**Kick-off: self-driving parts carrier**

Welders and fitters in a car body plant lose time walking to the store for spares and consumables. We will build them a driverless locker on wheels that brings the goods to the line. We expect to sell 20 a year.

What it must do:

- Carry 50 kg of goods in 17 separately locked compartments. Two take a box 550 long, 220 high and 160 deep; the rest take at least 180 wide, 130 high and 160 deep.
- Open only the compartments that belong to the order, and none while driving. Goods stay locked without power, but a keyholder can still get them out.
- Drive at 1.3 m/s or more fully loaded. After a stop button or a power loss it stands within 1.2 m.
- Turn on the spot inside a 1.2 m circle, pass a 700 mm gap and clear a 2.5 m door.
- Cross door sills of 20 mm at creep speed.
- Weigh no more than 130 kg empty, the limit of the plant's service lift table.
- Run four hours between charges.
- Give the control room a live view ahead from at least 1.8 m up, over people's heads.
- Be pushed aside by hand after a fault.

What is fixed:

- 24 V on board; dry indoor floor, IP20.
- The plant's charging docks have two sprung contacts on the vehicle's centre line, 98 and 147 mm above the floor.
- EN ISO 3691-4 applies. People walk beside it all day.

Money: build cost of no more than €28,000 each, and no more than €15,000 for tooling in total. With 20 a year we can't recover more.

Choice of layout, processes and suppliers is open. Please bring the reasoning with the design.

# The design

**What the numbers ask for**

I budget 65 kg for the base and 50 kg for the locker, so 115 kg empty and 165 kg loaded. Speeding up at 1 m/s² takes 165 N. Rolling resistance at 2% adds 32 N, so the drive must give about 200 N continuously. People work on both sides of a line, so I put compartments on both long sides of one cabinet. A one-sided cabinet would need twice the front area.

**Turning inside 1.2 m**

Two driven wheels sit at mid-length with a castor near each corner. Driving at one end would save two castors, but the far corner would then sweep a circle of about 1.6 m. With the axle in the middle, the foam-edged base of 600 by 910 mm sweeps 1.04 m.

Six wheels on a rigid frame would leave the driven pair hanging over every dip. Each drive wheel therefore rides on a swinging arm under a coil spring. The spring is 112 mm long free and 78 mm fitted, at 11.9 N/mm, so it gives 404 N. It acts 108 mm from the pivot and the wheel 180 mm, which leaves 243 N at the tread. The arm's own weight adds about 50 N, so the wheel presses with 293 N. Rubber stops limit it to 19 mm each way.

The pivot's place matters in braking, because the floor's drag tries to swing the arm up. At 180 mm ahead and 58 mm high, a third of the drag comes off the wheel load. The brake makes 0.5 N m × 15 = 7.5 N m, or 120 N at the tread. The load falls to 254 N, so the tyre holds down to a friction of 0.47. A pivot 90 mm ahead and 100 mm high would leave 160 N and need 0.75.

**Getting a motor past a small wheel**

The wheels are 125 mm in diameter to keep the deck low. A 65 mm motor in line with the axle would hang 30 mm above the floor, and 11 mm with the arm on its lower stop, where anything lying between the wheels would hit it. A spur stage of 22 and 33 teeth, module 1.5, raises the motor by 41.25 mm, so its underside is 71 mm up; only the narrow gear case beside the wheel still hangs at 30 mm. With the 10:1 planetary reducer the total is 15:1.

A 250 W motor gives 0.68 N m. Times 15 and 90%, that is 9 N m at the wheel, or 144 N each and 288 N together against the 200 N needed. At 3,500 rpm the wheel turns at 233 rpm, which is 1.5 m/s. At a peak of 22 N m the hub's key bears on 15 by 2 mm of aluminium: 22 / 0.0085 / 30 = 86 MPa, against a yield of about 240 MPa for 6061-T6. On a 20 mm sill the arms reach their upper stops, and the two drive wheels may carry the whole robot, 810 N each with the goods spread evenly. The wheel overhangs the 6004 bearing by 33.5 mm, so the 20 mm shaft sees 35 MPa. The 17 mm step by the hub sees 29 MPa, or some 90 with its notch; quenched and tempered 42CrMo4 endures over 300.

The arm is also the gear case. It is milled from 6061 plate, since 20 of each hand a year won't pay for a casting tool. Gears and shafts are 42CrMo4.

**The chassis carries, the plastic covers**

A 5 mm stainless deck, 3 mm frames and two hanging trays are laser-cut, folded and welded. Stainless needs only passivating afterwards, with no paint to mask from threads. Four turned bosses rise through the top cover and take the locker on M10 screws, so the cover carries none of it. Rubber-tipped stays behind the cover pass knocks into the frames.

Here the tooling limit decides. An injection tool for a cover 890 mm long would use up the tooling money by itself. I vacuum-form cover and skirts from ABS on three tools: one for the cover, one for both side skirts and one for both end skirts. That asks for draft, generous radii and a 3 mm wall. The two corner caps and the hatch are sintered nylon, with no tool.

**Seeing people**

Two safety scanners hang upside down at opposite corners, each covering 270 degrees. They look out 193 mm above the floor through a gap between skirts and cover. A third on the cabinet's front watches higher up. A safety controller reads the scanners, both motors' encoders and the stop buttons, and drops the contactors and brakes. A camera on a tube mast, with its housing from 2,010 to 2,200 mm, gives the control room its view.

**Seventeen locked compartments**

The cabinet is 450 by 690 mm, with 30 mm slotted aluminium posts and 20 mm rails. Shelves, walls and panels are folded aluminium of 1.5 and 2 mm. They weigh roughly 18 kg; the same thickness in steel would weigh 52 kg and take the robot to about 149 kg, over the limit. Slotted stock also needs no welding jig.

Drawers would need 17 pairs of slides. Side-hinged doors on the large compartments would sweep 0.6 m into the aisle. I choose flaps hinged at the top, which reach out only about as far as they are high, some 260 mm at most. The right side has rows of 3, 3, 2 and 1, the left 3, 2, 2 and 1.

A flap that fell shut could hit hands and trap fingers, so friction in the hinges holds it open until the operator shuts it. Held level, a large flap with its keeper pulls with 1.9 N m. Two hinges of 0.7 N m would give 1.4 N m and let it fall, so it hangs on four, which give 2.8 N m. The smaller flaps pull with 0.5 N m at most and hang on two.

Each flap has a motor bolt, which rises from under the shelf through a keeper on the flap. Its worm holds without power, and a thin key through the rail winds it back. The locks sit in the shelves and not in the flaps, so no lock lead ever flexes. Leads run under the shelves in printed combs and up a duct behind the end panel.

**Power and wiring**

The battery is 24 V, 40 Ah, or 960 Wh. Computer, scanners, screens, lights and smaller electronics add up to about 110 W; with drives, brakes and contactors I allow 180 W on average. At 85% use that gives 4.5 hours. The pack sits at the rear, against the weight of console and scanner, and the front bay stays free for a second. Two nickel-plated brass pads in the front skirt meet the dock. Motor leads run free for at least 90 mm so they can follow the arms.

**Building and servicing it**

The chassis is welded first. Drives are built on the bench and pinned in from below, then come scanners, castors, skirts, electrics and cover. The locker grows upwards row by row, its head is built aside and slid on, and the flaps come last. For service, four bolts and one plug free the locker, which lifts off by its handles. A drive comes out from below.

**Check against the brief**

The model that follows still lacks two things asked for below: a hand release for the brakes, and a speed cap in the rules of the controls. It can't go into production without them.

- Payload 50 kg: planned as 80, 100, 120 and 200 N on the four shelves; to be tested.
- Compartments: met. The large ones clear about 620 by 250 by 180 mm, the smallest about 205 by 142 by 180 mm, with the height taken under the open flap's keeper.
- Locking: met by layout; that only the order's flaps open, and none while driving, is to be tested in the controls.
- Speed: met at 24 V, 1.5 m/s. Near 21 V, with the pack almost empty, it falls to about 1.3 m/s; to be tested.
- Stopping: two brakes give 240 N, so 1.45 m/s² and 0.77 m, plus 0.15 m for a 0.1 s delay. Met on an even floor with friction above 0.47, but only if the speed is held to 1.5 m/s: a full pack, at 29.4 V, could drive 1.9 m/s and need 1.4 m. The rules of the controls lack that cap and must get it. An oily floor is to be tested; below a friction of about 0.33 the treads slide too far, which calls for stronger drive springs.
- Turning circle 1.04 m, height 2.2 m: met. Width is 600 mm, or 607 with a castor standing square out: met.
- Sill of 20 mm: missed from a standing start. The two front castors need about 480 N, and the treads grip with about 435 N at a friction of 0.6, even though their pull presses the arms down. With a run-up at 0.3 m/s it is to be tested. Bigger castors would raise the deck. So after a stop at a sill the computer backs the robot off and runs up again, with the way behind it clear. If the test fails, stronger drive springs must add grip and take load off the castors, and the test be repeated; bigger castors would also strike the trays as they swivel.
- Mass: 115 kg by budget; to be weighed.
- Four hours: 4.5 by estimate; to be tested.
- Camera height: met, above 2.0 m. The live picture by radio is to be tested.
- Pushing by hand: met while the controls work, since a key switch lifts the brakes. A dead safety controller leaves them on. With a flat pack or a blown main fuse they lift only while the charger is fed. That is a weak spot, and after such faults the target is missed. Both brakes need a hand release that works from outside without power and lets them fall in again when let go; room for it has to be found beside the motors.
- 24 V and dock contacts: met in voltage and place, with pads on the centre line at 98 and 147 mm. They lie 22 mm behind the cover's front; the plant must tell us whether its contacts reach them. IP20 and EN ISO 3691-4: to be tested, once the performance levels of braking, speed control and people detection are worked out.
- Cost: not costed, so neither the €28,000 nor the €15,000 for tooling is shown; quotes must settle both before release. Stock profile, folded sheet, three forming tools and printed caps serve it; the wheels' moulded TPU treads need a small mould besides.

Two more points stay open. Friction in the hinges fades with wear, so how long they hold a large flap up is to be tested. With a third of it gone the flap falls, so it needs a stay or a set date for new hinges. And the front cable duct opens only after console, scanner bar and handle are off; either the front panel is split, or we ask the plant if its fitters accept that.

design.py (build123d, millimetres) builds the pieces and their assembly, and ends with product, the parts list, where each made piece names the folder of its shop programs. Part 1 of 4:

FILE: design.py
"""A self-driving parts carrier: a six-wheeled base under a locker with 17 flaps. The front faces -y; +x is its left."""

import functools
import math
from collections import defaultdict

from build123d import *


COS45 = math.sqrt(0.5)
CLEAR = {3: 3.4, 4: 4.5, 5: 5.5, 6: 6.6, 8: 9, 10: 11, 12: 13}  # clearance holes by thread
PITCH = {3: 0.5, 4: 0.7, 5: 0.8, 6: 1, 8: 1.25, 10: 1.5, 12: 1.75, 22: 1.5, 30: 1.5}
ON_FLOOR = (Align.CENTER, Align.CENTER, Align.MIN)
HANGING = (Align.CENTER, Align.CENTER, Align.MAX)

# Covers of the base
BASE_W, BASE_L, BASE_H = 580, 890, 352
WALL = 3  # formed ABS
COVER_Z, SHOULDER_Z, COVER_R, COVER_DRAFT = 213, 316, 52, 2
CROWN_W, CROWN_L, CROWN_R, CROWN_DRAFT = 486, 800, 26, 20
SHOULDER_ROUND, CROWN_FOOT_ROUND, CROWN_ROUND = 10, 12, 8
WINDOW_X, WINDOW_Z, WINDOW_L, WINDOW_H = 41, 284, 52, 28
PANE_L, PANE_H, PANE_T = 150, 38, 2
GUARD_Z, GUARD_TOP, GUARD_OUT, GUARD_IN = 278, 320, 10, 12
GUARD_GAP_X, GUARD_GAP_Y = 70, (-385, -320)  # the foam stops beside the camera and at the front right corner
SKIRT_TOP, WING_Z, SKIRT_Z, SKIRT_DRAFT, ARCH_R = 180, 151, 58, 5, 60
END_SKIRT_Y, END_SKIRT_DEEP, END_WINGS, END_FOOT, END_WAIST = 422, 30, (-220, 178), 100, 112
SIDE_SKIRT_X, SIDE_SKIRT_DEEP, SIDE_WING, SIDE_FOOT, SIDE_WAIST = 268, 26, 333, 190, 212
SONAR_XS, SONAR_Z, SONAR_D, SONAR_HOLE = (-149, -123, 123, 149), 166, 14, 14.2
SIDE_SONAR_Y, SIDE_SONAR_Z = -358, 80  # in the front tray's flanks
SONAR_LEADS = [(sum(pair) / 2, SONAR_Z + 5) for pair in (SONAR_XS[:2], SONAR_XS[2:])]  # x and z of each pair's way through the frame
PAD_ZS, PAD_L, PAD_H, PAD_SCREW_X = (147, 98), 34, 24, 32
PAD_BAR_L, PAD_T, PAD_R = 78, 4, 4
SIDE_LUG_X, SIDE_LUG_Y = 231, 145
END_LUG_T, END_LUG_Y, END_LUG_ZS = 2, 368, (104, 140)
LIGHT_SCREW_Z, LIGHT_SCREW_IN, LED_Z, LEAD_IN, DIFFUSER_T = 220, 40, 204, 8, 2
SIDE_LIGHT_L, END_LIGHT_L, END_LIGHT_X = 600, 336, -18
LIGHT_HOLE, CAP_SCREW_X, CAP_SCREW_Y = 4, -205, -352  # the holes leave the plastic room to grow
POWER_X, POWER_Z, POWER_HOLE = -205, 200, 16.2  # the on/off button, in the scan gap at the front right corner
HATCH_Y, HATCH_Z, HATCH, HATCH_LAP, HATCH_PLAY = 323, 250, (114, 48), 3, 0.4  # at the rear end of the left wall
STAY_D, STAY_L, SIDE_STAYS, END_STAYS = 16, 47, ((-290, 270), (230, 270)), ((125, 288), (-190, 288))  # y or x, and z; they back the cover's wall

# Chassis
DECK_T, PLATE, TRAY_T = 5, 3, 2
CLEARANCE, CLINCH_HOLE, STANDOFF_HOLE = 50, 5.4, 4.2
DECK_Z, DECK_X, DECK_Y = 155, 238, 390
DECK_TOP = DECK_Z + DECK_T
TRAY_X, TRAY_NEAR, TRAY_FAR = 98, 48, 384
FRAME_X, FRAME_Y, FRAME_TOP, END_FRAME_TOP = 221, 375, 330, 300  # inner faces
BEAM_W, BEAM_H = 50, 25
LOAD_X, LOAD_Y, BOSS_D, BOSS_NECK, BOSS_SPIGOT = 178, 285, 32, 24, 20  # the base's four M10 load points
COVER_WASHER_T, COVER_WASHER_SQUEEZE = 4, 0.8  # rubber, which takes up the formed wall's scatter
BOSS_SHOULDER = BASE_H - WALL - COVER_WASHER_T + COVER_WASHER_SQUEEZE
BATTERY, BATTERY_Y = (180, 200, 170), 155  # in the rear bay, against the weight of console and scanner
BATTERY_POLE_X, BATTERY_POLE_Y, BATTERY_POLE_H = 50, 70, 10
STRAP_X, STRAP_W, FOAM_X, FOAM_T, FOAM_SQUEEZE = 112, 30, 72, 5, 1.25
STRAP_Z = CLEARANCE + TRAY_T + BATTERY[2] + FOAM_T - FOAM_SQUEEZE
SWITCH_Y, MAIN_SWITCH_DEEP, INLET_Y, BUTTON_HOLE = 318, 40, 357, 22.3  # main switch and charging inlet, behind the hatch
BREAKER_Y, BREAKER_ZS, BREAKER_D, BREAKER_DEEP = 283, (HATCH_Z - 12, HATCH_Z + 12), 12, 36
DUCT_Y = 327  # cables rise between the end panels and the shelves' walls
HARNESS_X, HARNESS_TAB_Z, LEAD_HOLE = 75, 345, 12  # the plug's ring stands above the cover; a lead hole passes a JST PH plug
SPEAKER_Z, SPEAKER_HOLES = 262, 53
CAMERA_Y = -410
LIGHT_BOARD_AT = (165, 164)
BOARD_L, BOARD_W, BOARD_T, BOARD_HOLES, STANDOFF_L = 110, 84, 1.6, (100, 74), 12
UPPER_PLUGS = [(8 * (k - 4), 28) for k in range(9)]  # on a lock board
LIGHT_PLUGS = [(8 * (k - 5), 28) for k in range(11)]  # on the light board
LOWER_PLUGS = [(14 * (k - 2.5), -30) for k in range(6)]  # on both

# Wheels and scanners
WHEEL_D, WHEEL_W, TRACK = 125, 32, 445
CASTOR_X, CASTOR_Y, TRAIL = 203, 305, 38
SCANNER_X, SCANNER_Y, SCANNER_Z = 230, 385, 157  # they scan 36 higher, 8 over the diffusers' aprons; their fields begin at the cover's outline
SCANNER_R, SCANNER_BACK, SCANNER_H, HOOD_H = 51, 55, 152, 58
SCANNER_HOLES = [(x, z) for x in (-22, 22) for z in (80, 125)]
SHIM_T, SMALL_WASHER_T = 0.5, 1  # shims of 0.1 to 1 set a corner scanner's pitch, wide holes its roll
SHIELD_SCREWS = [(158, -362), (174, -346)]  # of the plate under a corner scanner

# Drive, about the axle: z runs outward from the arm's inner face, y up.
MODULE, GEAR_TEETH, PINION_TEETH, REDUCER_RATIO, BACKLASH = 1.5, 33, 22, 10, 0.08
CENTRES = MODULE * (GEAR_TEETH + PINION_TEETH) / 2
ARM_X, ARM_T, LID_T = 164, 39, 12
ARM_MID = ARM_X + ARM_T / 2
EAR_Y, PIVOT_Z, EAR_R, PIN_D, BUSH_D = 180, 58, 13, 12, 14  # a long arm on a low pivot: a third of the tread's force goes into its load
TAIL_Y, TAIL_Z, TAIL_R = 65, 105, 9.5  # the tail swings between two buffers
EAR_RISE, TAIL_RISE = PIVOT_Z - WHEEL_D / 2, TAIL_Z - WHEEL_D / 2
CASE_HALF, CASE_FLAT, CASE_TOP, CASE_SHOULDER, CASE_BOTTOM = 43, 22, 69, 54, -33
CHAMBER, GEAR_ROOM, PINION_ROOM, SCREW_ROOM, SCREW_ROOM_DEEP = 19, 55, 39, 28, 25
CASE_SCREWS = [(x * 36, y) for x in (-1, 1) for y in (0, 46)]
CASE_DOWELS = [(x * 36, 20) for x in (-1, 1)]
DOWEL_SLOT, DOWEL_SLOT_DEEP = (5, 4.02), 9  # in the lid one dowel has a reamed hole, the other a slot that points at it
OUTER_BEARING, INNER_BEARING, SEAL = (20, 42, 12), (15, 32, 9), (20, 35, 7)  # 6004, 6002, DIN 3760
OUTER_SEAT, INNER_SEAT, END_FLOAT = OUTER_BEARING[1] + 0.01, INNER_BEARING[1] + 0.01, 0.3  # H7: the outer rings slide
PILOT_D, REDUCER_BOLTS, REDUCER_SHAFT = 40, 52, 14
GEAR_Z, GEAR_W, SEAT_D, COLLAR_D, KEY = 2, 15, 17, 25, 5
GEAR_KEY_L, WHEEL_KEY_L, SHAFT_KEYWAY, HUB_KEYWAY = 12, 20, 3, 2.3  # DIN 6885
SPACER_BORE, SPACER_D = 15.1, 20
WHEEL_Z = (TRACK - WHEEL_W) / 2 - ARM_X
HUB_D, HUB_T, HUB_DISH, HUB_HOLES, HUB_HOLE_D = 110, 24, 96, 62, 18
WASHER_D, WASHER_T, LOCK_WASHER_T = 24, 3, 0.7
SUPPORT_D, SUPPORT_T, STRETCH, SHAFT_THREAD, SHAFT_HOLE = 24, 1.5, 8, 23.5, 27.5  # a DIN 988 ring bears the hub; the wheel's screw is free over its first length
SPRING_D, SPRING_WIRE, SPRING_COILS, SPRING_FREE, SPRING_SEAT_T, SPRING_PEG = 32, 4, 10, 112, 3, 8  # 11.9 N/mm, 404 N as fitted
SPRING_Y = -72  # at the wheel 4.3 N/mm, and 293 N with the arm's weight
SPRING_Z = PIVOT_Z + EAR_R + SPRING_SEAT_T
SPRING_FITTED = DECK_Z - SPRING_SEAT_T - SPRING_Z
CLEVIS_W = ARM_T + 2.8
BUFFER_D, BUFFER_H, BUFFER_STUD, STOP_Z = 20, 15, 12, 55
STOP_T, STOP_W, STOP_WEB, STOP_TONGUE_W, STOP_TONGUE_L = 5, 80, 29, 40, 24  # the lower buffer's bracket
STOP_SCREWS = [(x, 4) for x in (-30, 30)]  # from the buffers' axis
TAIL = Vector(EAR_Y + TAIL_Y, TAIL_Z - PIVOT_Z)
ARM_RANGE = [math.degrees(math.asin((z - PIVOT_Z) / TAIL.length) - math.atan2(TAIL.Y, TAIL.X)) for z in (STOP_Z + BUFFER_H + TAIL_R, DECK_Z - BUFFER_H - TAIL_R)]  # 19 each way at the wheel

# Bought boxes on two ears: length, width, height, and the screws' places across.
EAR = 12
BOXES = {
    "Motor controller": (140, 100, 30, (-38, 38)),
    "Contactor": (44, 56, 52, (0,)),
    "Charger": (150, 80, 48, (0,)),
    "Computer": (116, 110, 48, (-30, 30)),
    "Router": (110, 84, 26, (0,)),
    "Safety controller": (120, 96, 90, (0,)),
    "Converter": (50, 70, 26, (0,)),
    "Main fuse": (70, 26, 26, (0,)),
    "Control supply": (90, 66, 34, (0,)),
    "Brake chopper": (42, 70, 40, (0,)),
    "Precharge resistor": (50, 16, 16, (0,)),
    "Depth camera": (120, 28, 24, (0,)),
    "Locker controller": (120, 90, 58, (0,)),
    "Terminal block": (150, 46, 40, (0,)),
}
LEFT_GEAR = [("Brake chopper", 275, 102), ("Charger", -180, 102), ("Motor controller", 0, 113), ("Contactor", 130, 113), ("Contactor", 205, 113), ("Precharge resistor", 150, 155)]  # along the frame, above the deck
RIGHT_GEAR = [("Converter", 232, 108), ("Computer", -170, 103), ("Router", -22, 113), ("Safety controller", 120, 113)]
REAR_GEAR = [("Main fuse", 100, 102), ("Control supply", -92, 100)]
HEAD_GEAR = [("Locker controller", 0, -95), ("Converter", -130, -95), ("Terminal block", 0, 17)]
LOCK_BOARD_X, LOCK_BOARD_Y = 125, 130

# Locker frame
LOCKER_W, LOCKER_L, POST_TOP = 450, 690, 1205
POST, RAIL = 30, 20
SLOT_8 = (8.2, 2.1, 16.5, 4.75, 9)  # profile 30: opening, lip, room, depth of the room's sides, depth
SLOT_6 = (6.2, 1.6, 10.5, 3.7, 6.1)  # profile 20
POST_CORE, RAIL_CORE = 6.8, 4.2
POST_X, POST_Y = (LOCKER_W - POST) / 2, (LOCKER_L - POST) / 2
INNER_X, INNER_Y = POST_X - POST / 2, POST_Y - POST / 2
FOOT_T = 6
POST_Z = BASE_H + FOOT_T
ROW_PITCH, TOP_RAIL_Z, FLOOR_Z = 182, 1202, POST_Z + RAIL
LEVELS = [*(TOP_RAIL_Z - k * ROW_PITCH for k in range(4)), FLOOR_Z]  # the rails' tops, from the ceiling down
RIGHT_ROWS = (3, 3, 2, 1)
LEFT_ROWS = (3, 2, 2, 1)
BEND_IN, HEAD_RISE, CAP_T = 30, 67, 2  # the curved beams' inner radius; height of the straight slope; end caps
SLOPE_L = HEAD_RISE / COS45
ROOF_Y = INNER_Y - BEND_IN - HEAD_RISE
ROOF_Z = POST_TOP + HEAD_RISE + BEND_IN + POST
PANEL_T, RECESS, FLANGE, ROOF_T = 2, 2, 25, 4
EDGE_BREAK = 0.3  # on the open cut edges of roof, lamp panels, flaps, scanner bar, deck, trays, drive arms and gear lids; too small to draw
PANEL_SCREW_ZS, PANEL_PLAY = (560, 790, 1160), 0.25  # the end panels' screws lie in the posts' outer slots
SLOPE_SCREW_Y, ROOF_SCREW_Y = 25, 150

# Compartments
SHELF_T, SHELF_X, SHELF_Y, SHELF_SCREW_Y = 1.5, 220, 313, 270
TOE, RIVET_IN, RIVET_HOLE, TAB_L = 22, 13, 3.3, 20
SPINE_RIVET_YS, SPINE_TAB_YS, DIVIDER_RIVET_XS, DIVIDER_TAB_X = (-240, 240), (-160, 160), (55, 178), 50
FLAP_X, FLAP_T, FLAP_GAP, FLAP_LAP, FLAP_OPEN = POST_X + RAIL / 2, 2, 3, 3, 100
HINGE_W, HINGE_IN, HINGE_OUT, HINGE_DROP, HINGE_SCREW = 26, 16, 6, RAIL + 1, 12
HINGE_MID = 100  # a large flap's two inner hinges, clear of the holes for the locks' key
KNOB_Z, KNOB_L = 20, 30
KEEPER_Z, KEEPER_L, KEEPER_W, KEEPER_RIB, KEEPER_T, KEEPER_PLAY = 9.5, 38, 44, 14, 2, 1.5
MAGNET_X, MAGNET_D, MAGNET_H = 15, 8, 3  # it works the lock's door contact
BOLT_X, BOLT, BOLT_TOP, BOLT_STROKE = 192, (9, 10), 14, 13  # drawn back, the bolt lies 0.5 under the shelf's face
LOCK, LOCK_COLLAR, LOCK_SCREW_Y, LOCK_SINK, RELEASE_HOLE = (24, 72, 24), (12, 13), 28, 5.6, 3
LOCK_LEAD_D, LOCK_LEAD_OFF, COMB_YS, COMB_T = 3.5, 4.5, (55, 265), 10  # the leads lie so far off shelf and wall

# Fittings of the locker
FRONT_HANDLE_Z, REAR_HANDLE_Z, HANDLE_Y, HANDLE_D, CHEEK_T, CHEEK_SCREW = 948, 845, 400, 35, 4, 14
BAR_Z, BAR_SCREW_Z, BAR_H, BAR_T = 824, 818, 30, 6
TOP_SCANNER_Y, TOP_SCANNER_Z, SCANNER_FOOT_X = -435, 748, 60
SENSOR_BAR, SENSOR_BAR_Z, SENSOR_SCREW_X = (262, 46, 25), 412, 100
CONSOLE_X, CONSOLE_T, CONSOLE_Z, CONSOLE_SCREW_ZS = 170, 1.5, 1000, (1021, 1183)
CONSOLE_BROW, CONSOLE_NOSE = (-360, POST_TOP), (-465, 1064)
SCREEN, SCREEN_CUT, SCREEN_STUDS = (200, 146), (172, 122), (184, 100)
LAMP_Y, LAMP_Z, LAMP_D, LAMP_HOLE = 228, 1250, 50, 30.5
STOP_X, KEY_X, RESET_X = 142, 71, -71
TABLET, TABLET_X, TABLET_UP, SPACER_L, TABLET_HOLES = (160, 234, 16), -120, 45, 20, (75, 60)
SPOT_AT, SPOT_RISE, SPOT_TILT = (157, -200), 78, 15
CABLE_HOLE, SENSOR_CABLE, SCANNER_CABLE, CONSOLE_CABLE, SPOT_CABLE = 16, (-24, SENSOR_BAR_Z), (0, 886), (24, 1120), (SPOT_AT[0], -130)  # the holes pass an RJ45 plug
FRONT_LANES = [(SENSOR_CABLE[0], 4), (SCANNER_CABLE[0], 5), (CONSOLE_CABLE[0], 4), (HARNESS_X, 9)]  # x and diameter
MAST_D, MAST_TOP, MAST_CAMERA_H, MAST_SOCKET, TUBE_WALL = 20, 2200, 190, 40, 2
MAST_FOOT_D, MAST_FOOT_T, MAST_COLLAR_D, MAST_FOOT_H, MAST_BOLTS = 60, 8, 32, 50, 46
MAST_Z = ROOF_Z + ROOF_T + MAST_FOOT_H - MAST_SOCKET
MAST_L = MAST_TOP - MAST_CAMERA_H + MAST_SOCKET - MAST_Z

UP, DOWN, LEFT, RIGHT, AHEAD, BEHIND = (0, 0, 1), (0, 0, -1), (1, 0, 0), (-1, 0, 0), (0, -1, 0), (0, 1, 0)


def spot(origin, out=UP, across=None):
    """A place whose z points along out."""
    return Plane(origin, across or (BEHIND if abs(Vector(out).normalized().X) > 0.5 else LEFT), out).location


def grid(xs, ys):
    return [(x, y) for x in xs for y in ys]


def at_height(points, z):
    return [(*tuple(p)[:2], z) for p in points]


def both(size):
    return (-size, size)


def outline(*corners):
    """A polygon; a corner's third number is its radius."""
    with BuildSketch() as sketch:
        Polygon(*(c[:2] for c in corners), align=None)
        for x, y, radius in (c for c in corners if len(c) > 2 and c[2]):
            fillet(sketch.vertices().sort_by_distance((x, y, 0))[0], radius)
    return sketch.sketch


def bend_radius(t):
    return {3: 4, 5: 6.5}.get(t, t)


def strip(t, *points):
    """The section of bent sheet that lies left of the line through the points."""
    line = [Vector(p) for p in points]
    lefts = [Vector(UP).cross(b - a).normalized() for a, b in zip(line, line[1:])]
    mitres = [lefts[0], *((p + q) / (1 + p.dot(q)) for p, q in zip(lefts, lefts[1:])), lefts[-1]]
    tight, wide = bend_radius(t), bend_radius(t) + t
    radii = [(0, 0), *((wide, tight) if p.cross(q).Z > 0 else (tight, wide) for p, q in zip(lefts, lefts[1:])), (0, 0)]
    near = [(p.X, p.Y, r[0]) for p, r in zip(line, radii)]
    far = [(p.X + m.X * t, p.Y + m.Y * t, r[1]) for p, m, r in zip(line, mitres, radii)]
    return outline(*near, *far[::-1])


def drill(d, points, along=UP, depth=None):
    """Holes in the part being built: from each point to a depth, or through the sheet at that point."""
    with Locations(*(spot(p, along) for p in points)):
        Cylinder(d / 2, depth or 16, align=ON_FLOOR if depth else Align.CENTER, mode=Mode.SUBTRACT)


def blind(d, core, points, along, thread, depth):
    """Tapped blind holes in the part being built, with the tap drill's point."""
    section = outline((0, 0), (d / 2, 0), (d / 2, thread), (core / 2, thread), (core / 2, depth), (0, depth + 0.3 * core))
    with Locations(*(spot(p, along) for p in points)):
        add(turned(section), mode=Mode.SUBTRACT)


def turned(section):
    """A section of radius and height, turned about z."""
    with BuildPart() as part:
        revolve(Plane.XZ * section, Axis.Z)
    return part.part


def ring(bore, outside, height, z=0):
    return turned(outline((bore / 2, z), (outside / 2, z), (outside / 2, z + height), (bore / 2, z + height)))


def box_screws(name, u=0, v=0):
    length, _, _, across = BOXES[name]
    return grid((u - (length + EAR) / 2, u + (length + EAR) / 2), [v + a for a in across])


def gear_screws(gear):
    return [p for box in gear for p in box_screws(*box)]


# ---------------------------------------------------------------- covers


@functools.cache
def cover_body(inset=0):
    """The top cover's outside from its rim up, or with inset its inside."""
    side, flank = (inset / math.cos(math.radians(a)) for a in (COVER_DRAFT, CROWN_DRAFT))
    flank -= inset * math.tan(math.radians(CROWN_DRAFT))
    shoulder = SHOULDER_Z - COVER_Z - inset
    with BuildPart() as body:
        with BuildSketch():
            RectangleRounded(BASE_W - 2 * side, BASE_L - 2 * side, COVER_R - side)
        extrude(amount=shoulder, taper=COVER_DRAFT)
        fillet(body.edges().group_by(Axis.Z)[-1], SHOULDER_ROUND - inset)
        with BuildSketch(Plane.XY.offset(shoulder)):
            RectangleRounded(CROWN_W - 2 * flank, CROWN_L - 2 * flank, CROWN_R - flank)
        extrude(amount=BASE_H - SHOULDER_Z, taper=CROWN_DRAFT)
        fillet(body.edges().group_by(Axis.Z)[-1], CROWN_ROUND - inset)
        ledge = body.faces().filter_by(Plane.XY).sort_by(Axis.Z)[1]
        fillet(ledge.inner_wires()[0].edges(), CROWN_FOOT_ROUND + inset)
    return body.part


COVER_HOLES = [  # for the bosses, the posts' and the sills' screws and the harness
    (BOSS_NECK + 2, grid(both(LOAD_X), both(LOAD_Y))),
    (18, grid(both(POST_X), both(POST_Y))),
    (12, grid(both(POST_X), both(SHELF_SCREW_Y))),
    (34, [(HARNESS_X, -DUCT_Y)]),
]


def camera_windows():
    with BuildSketch() as windows:
        with Locations(*grid(both(WINDOW_X), [WINDOW_Z - COVER_Z])):
            SlotOverall(WINDOW_L, WINDOW_H)
    return windows.sketch


def hatch_opening():
    with BuildSketch() as opening:
        with Locations((HATCH_Y, HATCH_Z - COVER_Z)):
            RectangleRounded(*HATCH, 6)
    return opening.sketch


def make_top_cover():
    with BuildPart() as cover:
        add(cover_body())
        add(cover_body(WALL), mode=Mode.SUBTRACT)
        for d, places in COVER_HOLES:
            drill(d, [(x, y, BASE_H - COVER_Z) for x, y in places])
        extrude(Plane.XZ.offset(BASE_L / 2) * camera_windows(), amount=-10, mode=Mode.SUBTRACT)
        extrude(Plane.YZ.offset(BASE_W / 2) * hatch_opening(), amount=-10, mode=Mode.SUBTRACT)
    return cover.part


def make_hatch():
    """It lies on the cover's wall, z = 0, and pulls off by its rib. Four arms, free of the plate, snap behind the wall."""
    (long, high), deep, root, arm, t = (size / 2 - HATCH_PLAY for size in HATCH), 7, 22, 16, 2
    with BuildPart() as hatch:
        with BuildSketch():
            RectangleRounded(HATCH[0] + 2 * HATCH_LAP, HATCH[1] + 2 * HATCH_LAP, 8)
        extrude(amount=WALL)
        with Locations((0, 0, WALL)):
            Box(3, 30, 4, align=ON_FLOOR)
        with Locations(*grid(both(long - t / 2), [0])):
            Box(t, 24, deep, align=HANGING)
        for side in both(1):
            with Locations((0, side * (high - t / 2))):
                Box(2 * root, t, deep, align=HANGING)
                with Locations((0, 0, -1)):
                    Box(2 * (root + arm), t, deep - 1, align=HANGING)
            barb = outline(*[(side * y, z) for y, z in ((high, 0.15 - WALL), (high + 1, -0.85 - WALL), (high + 1, -1.3 - WALL), (high, -deep))][::-side])
            for x in both(root + arm - 2):
                extrude(Plane.YZ.offset(x) * barb, amount=2, both=True)
    return hatch.part


def make_camera_pane():
    with BuildPart() as pane:
        with BuildSketch():
            RectangleRounded(PANE_L, PANE_H, 8)
        extrude(amount=PANE_T)
    return pane.part


@functools.cache
def foam_guards():
    """The edge guard as it is stuck round the cover's shoulder: the short length, then the long one."""
    with BuildPart() as guard:
        with BuildSketch(Plane.XY.offset(GUARD_Z - COVER_Z)):
            RectangleRounded(BASE_W + 2 * GUARD_OUT, BASE_L + 2 * GUARD_OUT, COVER_R + GUARD_OUT)
            RectangleRounded(BASE_W - 2 * GUARD_IN, BASE_L - 2 * GUARD_IN, COVER_R - GUARD_IN, mode=Mode.SUBTRACT)
        extrude(amount=GUARD_TOP - GUARD_Z)
        fillet(guard.faces().sort_by(Axis.Z)[-1].outer_wire().edges(), 6)
        fillet(guard.faces().sort_by(Axis.Z)[0].outer_wire().edges(), 3)
        add(cover_body(), mode=Mode.SUBTRACT)
        with Locations((0, -BASE_L / 2)):
            Box(2 * GUARD_GAP_X, 60, BASE_H, mode=Mode.SUBTRACT)
        with Locations((-BASE_W / 2, sum(GUARD_GAP_Y) / 2)):
            Box(60, GUARD_GAP_Y[1] - GUARD_GAP_Y[0], BASE_H, mode=Mode.SUBTRACT)
    return guard.solids().sort_by(SortBy.VOLUME)


def make_short_foam_guard():
    return foam_guards()[0]


def make_long_foam_guard():
    return foam_guards()[1]


def skirt_body(wings, foot, waist, deep, inset=0):
    """A skirt's outside, or with inset its inside: the face lies on z = 0, the rim below it, y is the height over the floor."""
    (near, far), tip = wings, 7
    with BuildSketch() as face:
        add(outline((near, SKIRT_TOP, tip), (near, WING_Z, tip), (-waist, WING_Z, ARCH_R), (-foot, SKIRT_Z, 14), (foot, SKIRT_Z, 14), (waist, WING_Z, ARCH_R), (far, WING_Z, tip), (far, SKIRT_TOP, tip)))
        offset(amount=(deep * math.sin(math.radians(SKIRT_DRAFT)) - inset) / math.cos(math.radians(SKIRT_DRAFT)))
    with BuildPart() as body:
        extrude(Plane.XY.offset(-deep) * face.sketch, amount=deep - inset, taper=SKIRT_DRAFT)
        fillet(body.edges().group_by(Axis.Z)[-1], 6 - inset)
    return body.part


END_SKIRT = (END_WINGS, END_FOOT, END_WAIST, END_SKIRT_DEEP)
SIDE_SKIRT = (both(SIDE_WING), SIDE_FOOT, SIDE_WAIST, SIDE_SKIRT_DEEP)


def skirt(shape):
    with BuildPart() as shell:
        add(skirt_body(*shape))
        add(skirt_body(*shape, WALL), mode=Mode.SUBTRACT)
    return shell.part


def make_side_skirt():
    return skirt(SIDE_SKIRT)


@functools.cache
def make_rear_skirt():
    return skirt(END_SKIRT)


def pad_windows():
    with BuildSketch() as windows:
        with Locations(*grid([0], PAD_ZS)):
            RectangleRounded(PAD_L + 1, PAD_H + 1, PAD_R + 0.5)
    return windows.sketch


def make_front_skirt():
    with BuildPart() as front:
        add(make_rear_skirt())
        drill(SONAR_HOLE, grid(SONAR_XS, [SONAR_Z]))
        drill(CLEAR[3], grid(both(PAD_SCREW_X), PAD_ZS))
        extrude(pad_windows(), amount=-WALL, mode=Mode.SUBTRACT)
    return front.part


def make_charging_pad():
    """Its lead is soldered to the back."""
    with BuildPart() as pad:
        with BuildSketch():
            RectangleRounded(PAD_BAR_L, PAD_H, 1)
        extrude(amount=-PAD_T)
        with BuildSketch():
            RectangleRounded(PAD_L, PAD_H, PAD_R)
        extrude(amount=PAD_T)
        drill(3, grid(both(PAD_SCREW_X), [0]))
    return pad.part


def make_side_lug():
    """Bonded into a side skirt and screwed up against the deck."""
    reach = SIDE_SKIRT_X - WALL - SIDE_LUG_X
    with BuildPart() as lug:
        extrude(Plane.XZ * strip(PLATE, (reach, -45), (reach, 0), (-10, 0)), amount=25, both=True)
        drill(CLEAR[5], [(0, 0)])
    return lug.part


def make_end_lug():
    """Bonded into an end skirt; it lies along the tray's flank at x = 0 and is screwed to it from outside."""
    reach, pitch = END_SKIRT_Y - WALL - END_LUG_Y, END_LUG_ZS[1] - END_LUG_ZS[0]
    with BuildPart() as lug:
        extrude(strip(END_LUG_T, (-36, -reach), (END_LUG_T, -reach), (END_LUG_T, 10)), amount=pitch / 2 + 8, both=True)
        drill(CLEAR[4], [(0, 0, z) for z in both(pitch / 2)], LEFT)
    return lug.part


def make_corner_cap():
    """Closes a corner that has no scanner. Its origin is the corner of the frames, at deck height."""
    x, y = FRAME_X + PLATE, FRAME_Y + PLATE
    out_x, out_y, back = x - SIDE_SKIRT_X + 2, y - END_SKIRT_Y + 2, y - SIDE_WING - 4
    low, top = WING_Z - 2 - DECK_TOP, SKIRT_TOP + 4 - DECK_TOP
    with BuildPart() as cap:
        extrude(Plane.XY.offset(low) * outline((0, out_y), (0, back), (out_x, back), (out_x, out_y, 40)), amount=top - low)
        extrude(Plane.XY.offset(low) * outline((0, out_y + WALL), (0, back), (out_x + WALL, back), (out_x + WALL, out_y + WALL, 40 - WALL)), amount=top - low - WALL, mode=Mode.SUBTRACT)
        reach = x + END_LIGHT_X - END_LIGHT_L / 2 - 1
        extrude(Plane.XY.offset(top - WALL) * outline((0, 0), (0, back), (-2, back), (-2, -2, 2), (reach, -2), (reach, 0)), amount=LIGHT_SCREW_Z + 6 - DECK_TOP - top + WALL)
        drill(CLEAR[3], [(x + CAP_SCREW_X, 0, LIGHT_SCREW_Z - DECK_TOP)], BEHIND)
        drill(CLEAR[3], [(0, y + CAP_SCREW_Y, LIGHT_SCREW_Z - DECK_TOP)], LEFT)
    return cap.part


def make_button_cap():
    with BuildPart() as cap:
        add(make_corner_cap())
        drill(POWER_HOLE + 0.2, [(FRAME_X + PLATE + POWER_X, 0, POWER_Z - DECK_TOP)], BEHIND)
    return cap.part


def make_scanner_shield():
    """The plate under a corner scanner's hood. Its origin lies on the scanner's axis."""
    out, back, inner = SCANNER_R + 1, SCANNER_Y - SIDE_WING - 5, END_WINGS[1] + 6 - SCANNER_X
    tail, ledge = SHIELD_SCREWS[0][0] - 10 - SCANNER_X, SCANNER_Y - DECK_Y
    with BuildPart() as shield:
        extrude(outline((tail, ledge, 4), (inner, ledge, 4), (inner, -out, 30), (out, -out, out - 2), (out, back, 30), (tail, back, 4)), amount=-PLATE)
        drill(CLEAR[5], [(x - SCANNER_X, y + SCANNER_Y) for x, y in SHIELD_SCREWS])
    return shield.part


def diffuser_section():
    """Out from the frame, and up from the screws: a foot, a bulge over the LEDs and an apron on the skirt's ledge, under the scan plane."""
    ledge = SKIRT_TOP + 2 - LIGHT_SCREW_Z
    return strip(DIFFUSER_T, (0, 6), (0, -6), (2.2, -10), (2.2, ledge + 1), (40, ledge))


def diffuser(length):
    with BuildPart() as light:
        extrude(diffuser_section(), amount=length / 2, both=True)
        drill(LIGHT_HOLE, [(0, 0, z) for z in both(length / 2 - LIGHT_SCREW_IN)], LEFT)
    return light.part


def make_side_diffuser():
    return diffuser(SIDE_LIGHT_L)


def make_end_diffuser():
    return diffuser(END_LIGHT_L)


# ---------------------------------------------------------------- chassis


def board_screws(x=0, y=0, turn=False):
    along, across = BOARD_HOLES[::-1] if turn else BOARD_HOLES
    return grid((x - along / 2, x + along / 2), (y - across / 2, y + across / 2))


def make_deck():
    with BuildPart() as deck:
        with BuildSketch():
            RectangleRounded(2 * DECK_X, 2 * DECK_Y, 8)
            with Locations((SCANNER_X, -SCANNER_Y), (-SCANNER_X, SCANNER_Y)):
                Circle(SCANNER_R, mode=Mode.SUBTRACT)
            with Locations(*grid([0], both(BATTERY_Y))):
                RectangleRounded(BATTERY[0] + 1, BATTERY[1] + 1, 5, mode=Mode.SUBTRACT)
            with Locations(*grid([0], both(332))):
                RectangleRounded(150, 64, 12, mode=Mode.SUBTRACT)  # cables from the trays' ends
            RectangleRounded(310, 64, 12, mode=Mode.SUBTRACT)  # the motors rise into it
        extrude(amount=DECK_T)
        drill(CLEAR[12], grid(both(CASTOR_X), both(CASTOR_Y)))
        drill(SPRING_PEG + 0.2, grid(both(ARM_MID), [SPRING_Y]))
        drill(CLEAR[6], grid(both(ARM_MID), [TAIL_Y]))
        drill(5, [(arm + x, TAIL_Y + y) for arm in both(ARM_MID) for x, y in STOP_SCREWS])
        drill(5, grid(both(SIDE_LUG_X), both(SIDE_LUG_Y)) + grid(both(STRAP_X), both(BATTERY_Y)))
        drill(5, [(side * x, side * y) for side in both(1) for x, y in SHIELD_SCREWS])
        drill(STANDOFF_HOLE, board_screws(*LIGHT_BOARD_AT, turn=True))
    return deck.part


def tray(front):
    """A battery bay that hangs under the deck; its outer end lies at -y."""
    half, high, flat = (TRAY_FAR - TRAY_NEAR) / 2, DECK_Z - CLEARANCE, 2 * TRAY_T
    middle = -TRAY_NEAR - half
    with BuildPart() as bay:
        extrude(Plane.XZ * strip(TRAY_T, (-TRAY_X, high), (-TRAY_X, 0), (TRAY_X, 0), (TRAY_X, high)), amount=half - flat, both=True)
        extrude(Plane.YZ * strip(TRAY_T, (-half, high), (-half, 0), (half, 0), (half, high)), amount=TRAY_X - flat - 1, both=True)
        drill(CLINCH_HOLE, [(x, -END_LUG_Y - middle, z - CLEARANCE) for x, z in grid(both(TRAY_X), END_LUG_ZS)], LEFT)
        if front:
            drill(SONAR_HOLE, [(x, SIDE_SONAR_Y - middle, SIDE_SONAR_Z - CLEARANCE) for x in both(TRAY_X)], LEFT)
            with BuildSketch(Plane.XZ.offset(half)):  # the charging pads' cables
                with Locations((0, high)):
                    RectangleRounded(30, 2 * (DECK_Z - PAD_ZS[1] + 12), 8)
            extrude(amount=-TRAY_T, mode=Mode.SUBTRACT)
    return bay.part


def make_front_tray():
    return tray(True)


def make_rear_tray():
    return tray(False)


def side_frame(gear):
    """x runs toward the scanner's end, y up from the deck, z into the chassis."""
    high, end = FRAME_TOP - DECK_TOP, LOAD_Y + BEAM_W / 2 + 1
    with BuildPart() as frame:
        extrude(outline((-FRAME_Y, 0), (end, 0), (end, high, 1), (-end - 8, high, 4), (-FRAME_Y, END_FRAME_TOP - DECK_TOP)), amount=-PLATE)
        drill(CLINCH_HOLE, gear_screws(gear))
        drill(3, grid((*both(SIDE_LIGHT_L / 2 - LIGHT_SCREW_IN), CAP_SCREW_Y), [LIGHT_SCREW_Z - DECK_TOP]))
        drill(LEAD_HOLE, [(-SIDE_LIGHT_L / 2 + LEAD_IN, LED_Z - DECK_TOP)])  # the light strip's lead
    return frame.part


def make_left_frame():
    with BuildPart() as frame:
        add(side_frame(LEFT_GEAR))
        drill(BUTTON_HOLE, grid((-SWITCH_Y, -INLET_Y), [HATCH_Z - DECK_TOP]))
        drill(BREAKER_D + 0.3, [(-BREAKER_Y, z - DECK_TOP) for z in BREAKER_ZS])
    return frame.part


def make_right_frame():
    return side_frame(RIGHT_GEAR)


SCANNER_PLACE = Location((SCANNER_X, -SCANNER_Y, SCANNER_Z), (0, 0, 45))


def end_frame():
    """An end wall with a wing that carries the corner scanner. Its origin is the middle of its inner face, on the deck."""
    knee, wing = SCANNER_X + SCANNER_Y - (SCANNER_BACK + SHIM_T) / COS45 - FRAME_Y - PLATE, 78 * COS45
    scanner = Pos(0, FRAME_Y, -DECK_TOP) * SCANNER_PLACE
    with BuildPart() as frame:
        extrude(strip(PLATE, (-FRAME_X - PLATE, -PLATE), (knee, -PLATE), (knee + wing, wing - PLATE)), amount=END_FRAME_TOP - DECK_TOP)
        drill(CLEAR[6], [(scanner * Pos(x, SCANNER_BACK, z)).position for x, z in SCANNER_HOLES], (-1, 1, 0))
        drill(3, [(x, 0, LIGHT_SCREW_Z - DECK_TOP) for x in (END_LIGHT_X - END_LIGHT_L / 2 + LIGHT_SCREW_IN, END_LIGHT_X + END_LIGHT_L / 2 - LIGHT_SCREW_IN, CAP_SCREW_X)], BEHIND)
        drill(LEAD_HOLE, [(END_LIGHT_X - END_LIGHT_L / 2 + LEAD_IN, 0, LED_Z - DECK_TOP)], BEHIND)  # the light strip's lead
    return frame.part


def make_front_frame():
    tab, socket = HARNESS_TAB_Z - DECK_TOP, FRAME_Y - DUCT_Y
    with BuildPart() as frame:
        add(end_frame())
        extrude(Plane.YZ.offset(HARNESS_X) * strip(PLATE, (socket + 18, tab), (-PLATE, tab), (-PLATE, tab - 50)), amount=30, both=True)
        drill(BUTTON_HOLE, [(HARNESS_X, socket, tab)])
        drill(CABLE_HOLE, [(x, 0, z - DECK_TOP) for x, z in ((0, WINDOW_Z), *SONAR_LEADS)], BEHIND)
        drill(POWER_HOLE, [(POWER_X, 0, POWER_Z - DECK_TOP)], BEHIND)
    return frame.part


SPEAKER_SCREWS = grid(both(SPEAKER_HOLES / 2), [SPEAKER_Z - DECK_TOP + z for z in both(SPEAKER_HOLES / 2)])


def make_rear_frame():
    with BuildPart() as frame:
        add(end_frame())
        drill(SPEAKER_HOLES + 5, [(0, 0, SPEAKER_Z - DECK_TOP)], BEHIND)
        drill(CLINCH_HOLE, [(-u, 0, z) for u, z in SPEAKER_SCREWS + gear_screws(REAR_GEAR)], BEHIND)
    return frame.part


def make_cross_beam():
    with BuildPart() as beam:
        extrude(Plane.YZ * strip(PLATE, (BEAM_W / 2, -BEAM_H), (BEAM_W / 2, 0), (-BEAM_W / 2, 0), (-BEAM_W / 2, -BEAM_H)), amount=FRAME_X, both=True)
        drill(BOSS_SPIGOT + 0.3, grid(both(LOAD_X), [0]))
    return beam.part


BOSS_PROFILE = [(BOSS_SPIGOT / 2, -PLATE), (BOSS_SPIGOT / 2, 0), (BOSS_D / 2, 0), (BOSS_D / 2, BOSS_SHOULDER - FRAME_TOP), (BOSS_NECK / 2, BOSS_SHOULDER - FRAME_TOP), (BOSS_NECK / 2, BASE_H - FRAME_TOP)]


def make_load_boss():
    """The cover rests on a rubber washer on its shoulder, a foot of the locker on its top. Tapped M10."""
    return turned(outline((5, -PLATE), *BOSS_PROFILE, (5, BASE_H - FRAME_TOP)))


def hat(t, half, high, foot):
    """The section of a hat bracket that stands on y = 0, by its outer sizes."""
    return strip(t, (foot, t), (half, t), (half, high), (-half, high), (-half, t), (-foot, t))


def make_camera_bracket():
    high = -CAMERA_Y - FRAME_Y - PLATE
    with BuildPart() as bracket:
        extrude(Plane.XZ * hat(TRAY_T, 80, high, 102), amount=15, both=True)
        drill(CLINCH_HOLE, [(x, y, high) for x, y in box_screws("Depth camera")])
        drill(14, [(0, 0, high)])
    return bracket.part


def make_battery_strap():
    high = STRAP_Z - DECK_TOP
    with BuildPart() as strap:
        extrude(Plane.XZ * hat(TRAY_T, BATTERY[0] / 2 + 2 * TRAY_T, high + TRAY_T, STRAP_X + 10), amount=STRAP_W / 2, both=True)
        drill(CLEAR[5], grid(both(STRAP_X), [0]))
    return strap.part


def make_cover_stay():
    """Welded to a frame. Its rubber buffer presses on the cover's wall, so that a knock on the foam goes into the chassis."""
    with BuildPart() as stay:
        Cylinder(STAY_D / 2, STAY_L, align=ON_FLOOR)
        blind(6, 5, [(0, 0, STAY_L)], DOWN, BUFFER_STUD + 2, BUFFER_STUD + 6)
    return stay.part


def make_clevis():
    """Carries a drive arm's pivot pin, which lies on x. Its legs widen toward the deck."""
    half, back, top, wide = CLEVIS_W / 2 + PLATE, -EAR_R - 2 - PLATE, DECK_Z - PIVOT_Z, 36
    with BuildPart() as clevis:
        extrude(Plane.XY.offset(-EAR_R) * strip(PLATE, (-half, wide), (-half, back), (half, back), (half, wide)), amount=top + EAR_R)
        extrude(Plane.YZ * outline((back, -EAR_R), (EAR_R, -EAR_R, 10), (wide, top), (back, top)), amount=half, both=True, mode=Mode.INTERSECT)
        drill(PIN_D, [(x, 0, 0) for x in both(half)], LEFT)
    return clevis.part


def make_stop_bracket():
    """A channel round the arm's tail. It carries the buffer that stops the arm's fall; its origin is that buffer's seat."""
    high, nose = DECK_Z - STOP_T - STOP_Z, -14
    with BuildPart() as bracket:
        extrude(Plane.YZ * strip(STOP_T, (-4, high), (STOP_WEB, high), (STOP_WEB, 0), (nose, 0)), amount=STOP_W / 2, both=True)
        with BuildSketch():  # room for the wheel and a screwdriver
            with Locations(*grid(both(STOP_W / 2), [nose])):
                RectangleRounded(STOP_W - STOP_TONGUE_W, 2 * STOP_TONGUE_L, 8)
        extrude(amount=-STOP_T, mode=Mode.SUBTRACT)
        drill(CLEAR[6], [(0, 0)])
        drill(BUFFER_D + 4, [(0, 0, high)])  # clears the upper buffer
        drill(CLEAR[5], at_height(STOP_SCREWS, high))
    return bracket.part


# ---------------------------------------------------------------- drive


CASE_SIDE = [(CASE_FLAT, CASE_BOTTOM, 20), (CASE_HALF, -8, 20), (CASE_HALF, CASE_SHOULDER, 10), (CASE_FLAT, CASE_TOP, 10)]


def case_outline():
    return outline(*CASE_SIDE, *((-x, y, r) for x, y, r in CASE_SIDE[::-1]))


def arm_outline():
    """The case with its tail at +x, and at -x the bar that leads to the pivot."""
    foot, hip, shoulder, top = CASE_SIDE
    meets = lambda a, b, y: a[0] + (b[0] - a[0]) * (y - a[1]) / (b[1] - a[1])
    end, low, high = TAIL_Y + TAIL_R, TAIL_RISE - TAIL_R, TAIL_RISE + TAIL_R
    tail = [(CASE_HALF, low, 9), (end, low, TAIL_R - 0.5), (end, high, TAIL_R - 0.5), (meets(top, shoulder, high), high, 12)]
    end, low, high = EAR_Y + EAR_R, EAR_RISE - EAR_R, EAR_RISE + EAR_R
    bar = [(CASE_HALF, high, 9), (end, high, EAR_R - 0.5), (end, low, EAR_R - 0.5), (meets(foot, hip, low), low, 12)]
    return outline(foot, hip, *tail, top, *((-x, y, r) for x, y, r in (top, shoulder, *bar, foot)))


SPRING_PEG_AT = (SPRING_Y, EAR_RISE + EAR_R, ARM_T / 2)


@functools.cache
def make_drive_arm():
    """The left swinging arm and greased case of the spur stage, shut with liquid gasket. The stage lifts the motor 71 off the floor."""
    with BuildPart() as arm:
        extrude(arm_outline(), amount=ARM_T)
        drill(GEAR_ROOM, [(0, 0)], depth=CHAMBER)
        drill(PINION_ROOM, [(0, CENTRES)], depth=CHAMBER)
        drill(SCREW_ROOM, [(0, CENTRES)], depth=SCREW_ROOM_DEEP)
        drill(OUTER_SEAT, [(0, 0)], depth=CHAMBER + OUTER_BEARING[2] + END_FLOAT)
        drill(SEAL[1], [(0, 0)], depth=ARM_T)
        drill(BUSH_D, [(-EAR_Y, EAR_RISE)], depth=ARM_T)
        blind(5, 4.2, CASE_SCREWS, UP, 12, 16)
        blind(4, 4, CASE_DOWELS, UP, 4, 10)
        blind(SPRING_PEG, SPRING_PEG, [SPRING_PEG_AT], AHEAD, 4, 7)
        lead_in(OUTER_SEAT, [(0, 0, CHAMBER)], UP)
        lead_in(SEAL[1], [(0, 0, ARM_T)], DOWN)
        for z, way in ((0, UP), (ARM_T, DOWN)):
            lead_in(BUSH_D, [(-EAR_Y, EAR_RISE, z)], way)
    return arm.part


def make_right_drive_arm():
    with BuildPart() as arm:
        mirror(make_drive_arm(), Plane.YZ)
    return arm.part


def lead_in(d, points, along, size=0.5):
    """Chamfers the mouths of bores in the part being built."""
    with Locations(*(spot(p, along) for p in points)):
        Cone(d / 2 + size, d / 2 - size, 2 * size, align=ON_FLOOR, mode=Mode.SUBTRACT)


def reducer_bolts():
    return [(x, CENTRES + y) for x, y in grid(*[both(REDUCER_BOLTS / 2 * COS45)] * 2)]


def dowel_slot():
    with BuildSketch() as slot:
        with Locations(CASE_DOWELS[1]):
            SlotOverall(*DOWEL_SLOT)
    return slot.sketch


def make_gear_lid():
    with BuildPart() as lid:
        extrude(case_outline(), amount=-LID_T)
        drill(INNER_SEAT, [(0, 0)], DOWN, INNER_BEARING[2])
        drill(INNER_BEARING[1] - 6, [(0, 0)], DOWN, INNER_BEARING[2] + 0.5)
        drill(PILOT_D, [(0, CENTRES)], DOWN, LID_T)
        drill(CLEAR[5], CASE_SCREWS + reducer_bolts(), DOWN, LID_T)
        drill(10, reducer_bolts(), DOWN, 5.5)
        drill(4, CASE_DOWELS[:1], DOWN, LID_T)
        extrude(dowel_slot(), amount=-DOWEL_SLOT_DEEP, mode=Mode.SUBTRACT)
        lead_in(INNER_SEAT, [(0, 0)], DOWN)
        lead_in(PILOT_D, [(0, CENTRES, -LID_T)], UP)
    return lid.part


SHAFT_END = WHEEL_Z + HUB_T - 0.5
GEAR_KEY_Z, WHEEL_KEY_Z = GEAR_Z + GEAR_W / 2, WHEEL_Z + HUB_T / 2 - 0.5
SHAFT_STEPS = [  # diameter, and where it ends. Bearing seats are k6, keyed seats h6
    (INNER_BEARING[0] + 0.01, GEAR_Z),
    (SEAT_D - 0.01, GEAR_Z + GEAR_W),
    (COLLAR_D, CHAMBER),
    (OUTER_BEARING[0] + 0.01, WHEEL_Z - SUPPORT_T),
    (SEAT_D - 0.01, SHAFT_END),
]


def shaft_profile():
    points, z = [], -INNER_BEARING[2]
    for d, end in SHAFT_STEPS:
        points += [(d / 2, z), (d / 2, end)]
        z = end
    (r0, z0), (r1, z1), (r2, z2) = points[0], points[7], points[-1]
    return [(r0 - 0.5, z0), (r0, z0 + 0.5), *points[1:7], (r1, z1 - 1.5), (r1 - 0.4, z1), points[8], (r2, z2 - 0.5), (r2 - 0.5, z2)]


def key_seat(d, z, length):
    """A DIN 6885 keyway on +x of the shaft being built."""
    with BuildSketch(Plane.YZ.offset(d / 2 - SHAFT_KEYWAY)) as seat:
        with Locations((0, z)):
            SlotOverall(length, KEY, rotation=90)
    extrude(seat.sketch, amount=SHAFT_KEYWAY, mode=Mode.SUBTRACT)


def make_wheel_shaft():
    profile = shaft_profile()
    with BuildPart() as shaft:
        add(turned(outline((0, profile[0][1]), *profile, (0, SHAFT_END))))
        blind(6, 5, [(0, 0, SHAFT_END)], DOWN, SHAFT_THREAD, SHAFT_HOLE)
        blind(CLEAR[6], CLEAR[6], [(0, 0, SHAFT_END)], DOWN, 1, STRETCH)
        key_seat(SEAT_D, GEAR_KEY_Z, GEAR_KEY_L)
        key_seat(SEAT_D, WHEEL_KEY_Z, WHEEL_KEY_L)
    return shaft.part


def keyed_bore(d):
    """A bore with its DIN 6885 keyway on +x."""
    with BuildSketch() as bore:
        Circle(d / 2)
        Rectangle(d / 2 + HUB_KEYWAY, KEY, align=(Align.MIN, Align.CENTER))
    return bore.sketch


def spur_gear(teeth, bore):
    """Involute teeth of 20 degrees; a tooth's middle lies on +x."""
    pitch = MODULE * teeth / 2
    base, root, tip = pitch * math.cos(math.radians(20)), pitch - 1.25 * MODULE, pitch + MODULE
    involute = lambda r: math.tan(a := math.acos(min(base / r, 1))) - a
    half = lambda r: (math.pi * MODULE / 2 - BACKLASH) / (2 * pitch) + involute(pitch) - involute(r)
    polar = lambda r, a: (r * math.cos(a), r * math.sin(a))
    radii = [root + (tip - root) * k / 5 for k in range(6)]
    with BuildPart() as gear:
        with BuildSketch():
            with BuildLine():
                for k in range(teeth):
                    a, step = 2 * math.pi * k / teeth, 2 * math.pi / teeth
                    Spline(*(polar(r, a - half(r)) for r in radii))
                    ThreePointArc(polar(tip, a - half(tip)), polar(tip, a), polar(tip, a + half(tip)))
                    Spline(*(polar(r, a + half(r)) for r in radii[::-1]))
                    ThreePointArc(polar(root, a + half(root)), polar(root, a + step / 2), polar(root, a + step - half(root)))
            make_face()
            add(keyed_bore(bore), mode=Mode.SUBTRACT)
        extrude(amount=GEAR_W)
        lead_in(bore, [(0, 0)], UP)
        lead_in(bore, [(0, 0, GEAR_W)], DOWN)
    return gear.part


def make_wheel_gear():
    return spur_gear(GEAR_TEETH, SEAT_D)


def make_pinion():
    return spur_gear(PINION_TEETH, REDUCER_SHAFT)


def make_gear_spacer():
    return ring(SPACER_BORE, SPACER_D, GEAR_Z)


def make_end_washer():
    return ring(CLEAR[6], WASHER_D, WASHER_T)


def hub_holes():
    return [p.position for p in PolarLocations(HUB_HOLES / 2, 6, 30)]


def make_wheel_hub():
    with BuildPart() as hub:
        Cylinder(HUB_D / 2, WHEEL_W, align=ON_FLOOR)
        drill(HUB_DISH, [(0, 0, HUB_T)], depth=WHEEL_W)
        extrude(keyed_bore(SEAT_D), amount=HUB_T, mode=Mode.SUBTRACT)
        drill(HUB_HOLE_D, hub_holes(), depth=HUB_T)
        lead_in(SEAT_D, [(0, 0)], UP, 0.3)
    return hub.part


def make_tread():
    return turned(outline((HUB_D / 2, 0), (WHEEL_D / 2, 0, 4), (WHEEL_D / 2, WHEEL_W, 4), (HUB_D / 2, WHEEL_W)))


PIN_GRIP, PIN_R = CLEVIS_W + 2 * PLATE + 0.5, PIN_D / 2 - 0.015
CLIP_GROOVE, CLIP_T = 10, 1.2  # DIN 6799
PIN_PROFILE = [(9, -3), (9, 0), (PIN_R, 0), (PIN_R, PIN_GRIP + 3.2), (PIN_R - 0.8, PIN_GRIP + 4)]


def make_pivot_pin():
    with BuildPart() as pin:
        add(turned(outline((0, PIN_PROFILE[0][1]), *PIN_PROFILE, (0, PIN_PROFILE[-1][1]))))
        add(ring(CLIP_GROOVE, PIN_D, CLIP_T + 0.05, PIN_GRIP), mode=Mode.SUBTRACT)
    return pin.part

SEAT_PROFILE = [(SPRING_PEG / 2 - 0.05, -PLATE), (SPRING_PEG / 2 - 0.05, 0), (SPRING_D / 2 + 1, 0), (SPRING_D / 2 + 1, SPRING_SEAT_T), (SPRING_D / 2 - SPRING_WIRE - 0.25, SPRING_SEAT_T), (SPRING_D / 2 - SPRING_WIRE - 0.25, 7), (SPRING_D / 2 - SPRING_WIRE - 2, 11)]


def make_spring_seat():
    return turned(outline((0, -PLATE), *SEAT_PROFILE, (0, SEAT_PROFILE[-1][1])))


def make_drive_spring():
    return ring(SPRING_D - 2 * SPRING_WIRE, SPRING_D, SPRING_FITTED)


# ---------------------------------------------------------------- locker frame


def slot_section(slot):
    """A T-slot that opens on y = 0 and lies below it."""
    opening, lip, room, side, deep = slot
    half = [(opening / 2, 0), (opening / 2, -lip), (room / 2, -lip), (room / 2, -side), (room / 2 - deep + side, -deep)]
    return outline(*half, *((-x, y) for x, y in half[::-1]))


@functools.cache
def profile_section(size):
    with BuildSketch() as section:
        RectangleRounded(size, size, size / 15)
        with PolarLocations(size / 2, 4):
            add(slot_section(SLOT_8 if size == POST else SLOT_6), rotation=-90, mode=Mode.SUBTRACT)
        Circle((POST_CORE if size == POST else RAIL_CORE) / 2, mode=Mode.SUBTRACT)
        if size == POST:
            with GridLocations(23.2, 23.2, 2, 2):
                Circle(1.8, mode=Mode.SUBTRACT)
    return section.sketch


CORE_THREADS = {POST: (8, 22), RAIL: (5, 18)}  # thread and its depth
POST_TOP_THREAD = 12  # it runs out in the hole for the top rail's screw
POST_MID, POST_L, RAIL_L = (POST_Z + POST_TOP) / 2, POST_TOP - POST_Z, 2 * INNER_Y
RAIL_SCREW_ZS = [z - RAIL / 2 for z in LEVELS[:-1]]


def profile_bar(size, length, top=None):
    """A length of slotted profile along z, about its middle, with the core tapped at both ends."""
    thread, deep = CORE_THREADS[size]
    with BuildPart() as bar:
        extrude(profile_section(size), amount=length / 2, both=True)
        drill(thread, [(0, 0, -length / 2)], UP, deep)
        drill(thread, [(0, 0, length / 2)], DOWN, top or deep)
    return bar.part


def make_post():
    """The rails' screws go in from -y and sink into the slot; the end panel's pass along x."""
    with BuildPart() as post:
        add(profile_bar(POST, POST_L, POST_TOP_THREAD))
        places = [(0, -POST / 2, z - POST_MID) for z in RAIL_SCREW_ZS]
        drill(CLEAR[5], places, BEHIND, POST)
        drill(9, places, BEHIND, SLOT_8[4])
        drill(CLEAR[4], [(POST / 2, 0, z - POST_MID) for z in PANEL_SCREW_ZS], RIGHT, POST)
    return post.part


def release_holes(*counts):
    """Where a key reaches through a rail to the hand release of a lock."""
    return [(RAIL / 2, 0, z) for z in sorted({y for count in counts for y in flap_places(count)})]


def make_rail():
    with BuildPart() as rail:
        add(profile_bar(RAIL, RAIL_L))
        drill(RELEASE_HOLE, release_holes(*RIGHT_ROWS), RIGHT, RAIL)
    return rail.part


def make_sill():
    """The lowest rail, screwed down to the feet."""
    with BuildPart() as sill:
        extrude(profile_section(RAIL), amount=RAIL_L / 2, both=True)
        drill(CLEAR[5], [(0, RAIL / 2, z) for z in both(SHELF_SCREW_Y)], AHEAD, RAIL)
        drill(RELEASE_HOLE, release_holes(RIGHT_ROWS[-1]), RIGHT, RAIL)
    return sill.part


def make_slope_bar():
    return profile_bar(POST, SLOPE_L)


def make_roof_bar():
    return profile_bar(POST, 2 * ROOF_Y)


BEAM_MID, BEAM_L, BEAM_CORE, KEY_HOLE = BEND_IN + POST / 2, LOCKER_W - 2 * CAP_T, 5, 6
BEAM_CORE_AT = (Rot(0, 0, 22.5) * Pos(BEND_IN + 6, 0)).position
BEAM_FACES = [Location((BEAM_MID, 0), (0, 0, 180)), Rot(0, 0, 45) * Pos(BEAM_MID, 0)]  # each slot's mouth; y points out of it


def beam_sector():
    with BuildSketch() as sector:
        Circle(BEND_IN + POST)
        Circle(BEND_IN, mode=Mode.SUBTRACT)
        Polygon((0, 0), (3 * POST, 0), (3 * POST, 3 * POST), align=None, mode=Mode.INTERSECT)
    return sector.sketch


def beam_section():
    with BuildSketch() as section:
        add(beam_sector())
        with Locations(*BEAM_FACES):
            add(slot_section(SLOT_8), mode=Mode.SUBTRACT)
        with Locations(BEAM_CORE_AT):
            Circle(BEAM_CORE / 2, mode=Mode.SUBTRACT)
        with Locations((Rot(0, 0, 22.5) * Pos(BEND_IN + 20, 0)).position):
            SlotOverall(15, 12, rotation=22.5, mode=Mode.SUBTRACT)
    return section.sketch


def make_curved_beam():
    """Profile R30/60, 45 degrees. The heads of the bars' screws lie in its slots."""
    with BuildPart() as beam:
        extrude(beam_section(), amount=BEAM_L / 2, both=True)
        for face in BEAM_FACES:  # holes for the key
            drill(KEY_HOLE, [(face * Pos(0, 0, z)).position for z in both(POST_X)], -face.y_axis.direction, BEAM_MID)
    return beam.part


def make_foot():
    """Under a post, which stands on its origin; the base's load point lies inboard."""
    load, sill = (LOAD_X - POST_X, LOAD_Y - POST_Y), SHELF_SCREW_Y - POST_Y
    edge = POST / 2
    with BuildPart() as foot:
        extrude(outline((edge, edge, 2), (-edge - 12, edge, 2), (load[0] - 16, load[1] + 10, 8), (load[0] - 16, sill - 10, 8), (edge, sill - 10, 2)), amount=FOOT_T)
        drill(CLEAR[8], [(0, 0)])
        drill(CLEAR[10], [load])
        drill(5, [(0, sill)])
    return foot.part


def panel(length, half=INNER_X):
    """An orange panel between two bars: its face lies on z = 0, a flange goes back along each bar."""
    with BuildPart() as sheet:
        extrude(Plane.XZ * strip(PANEL_T, (half, -FLANGE), (half, 0), (-half, 0), (-half, -FLANGE)), amount=length / 2, both=True)
    return sheet.part


PANEL_L, PANEL_MID, FLANGE_SCREW = POST_TOP - 1 - FLOOR_Z, (POST_TOP - 1 + FLOOR_Z) / 2, RECESS - POST / 2


def make_rear_panel():
    """It shuts a cable duct, and comes off from outside."""
    with BuildPart() as sheet:
        add(panel(PANEL_L, INNER_X - PANEL_PLAY))
        drill(CLINCH_HOLE, [(x, z - PANEL_MID, FLANGE_SCREW) for x, z in grid(both(INNER_X), PANEL_SCREW_ZS)], LEFT)
    return sheet.part


def make_front_panel():
    with BuildPart() as sheet:
        add(make_rear_panel())
        drill(CLEAR[4], grid(both(SENSOR_SCREW_X), [SENSOR_BAR_Z - PANEL_MID]))
        drill(CABLE_HOLE, [(x, z - PANEL_MID) for x, z in (SENSOR_CABLE, SCANNER_CABLE, CONSOLE_CABLE)])
    return sheet.part
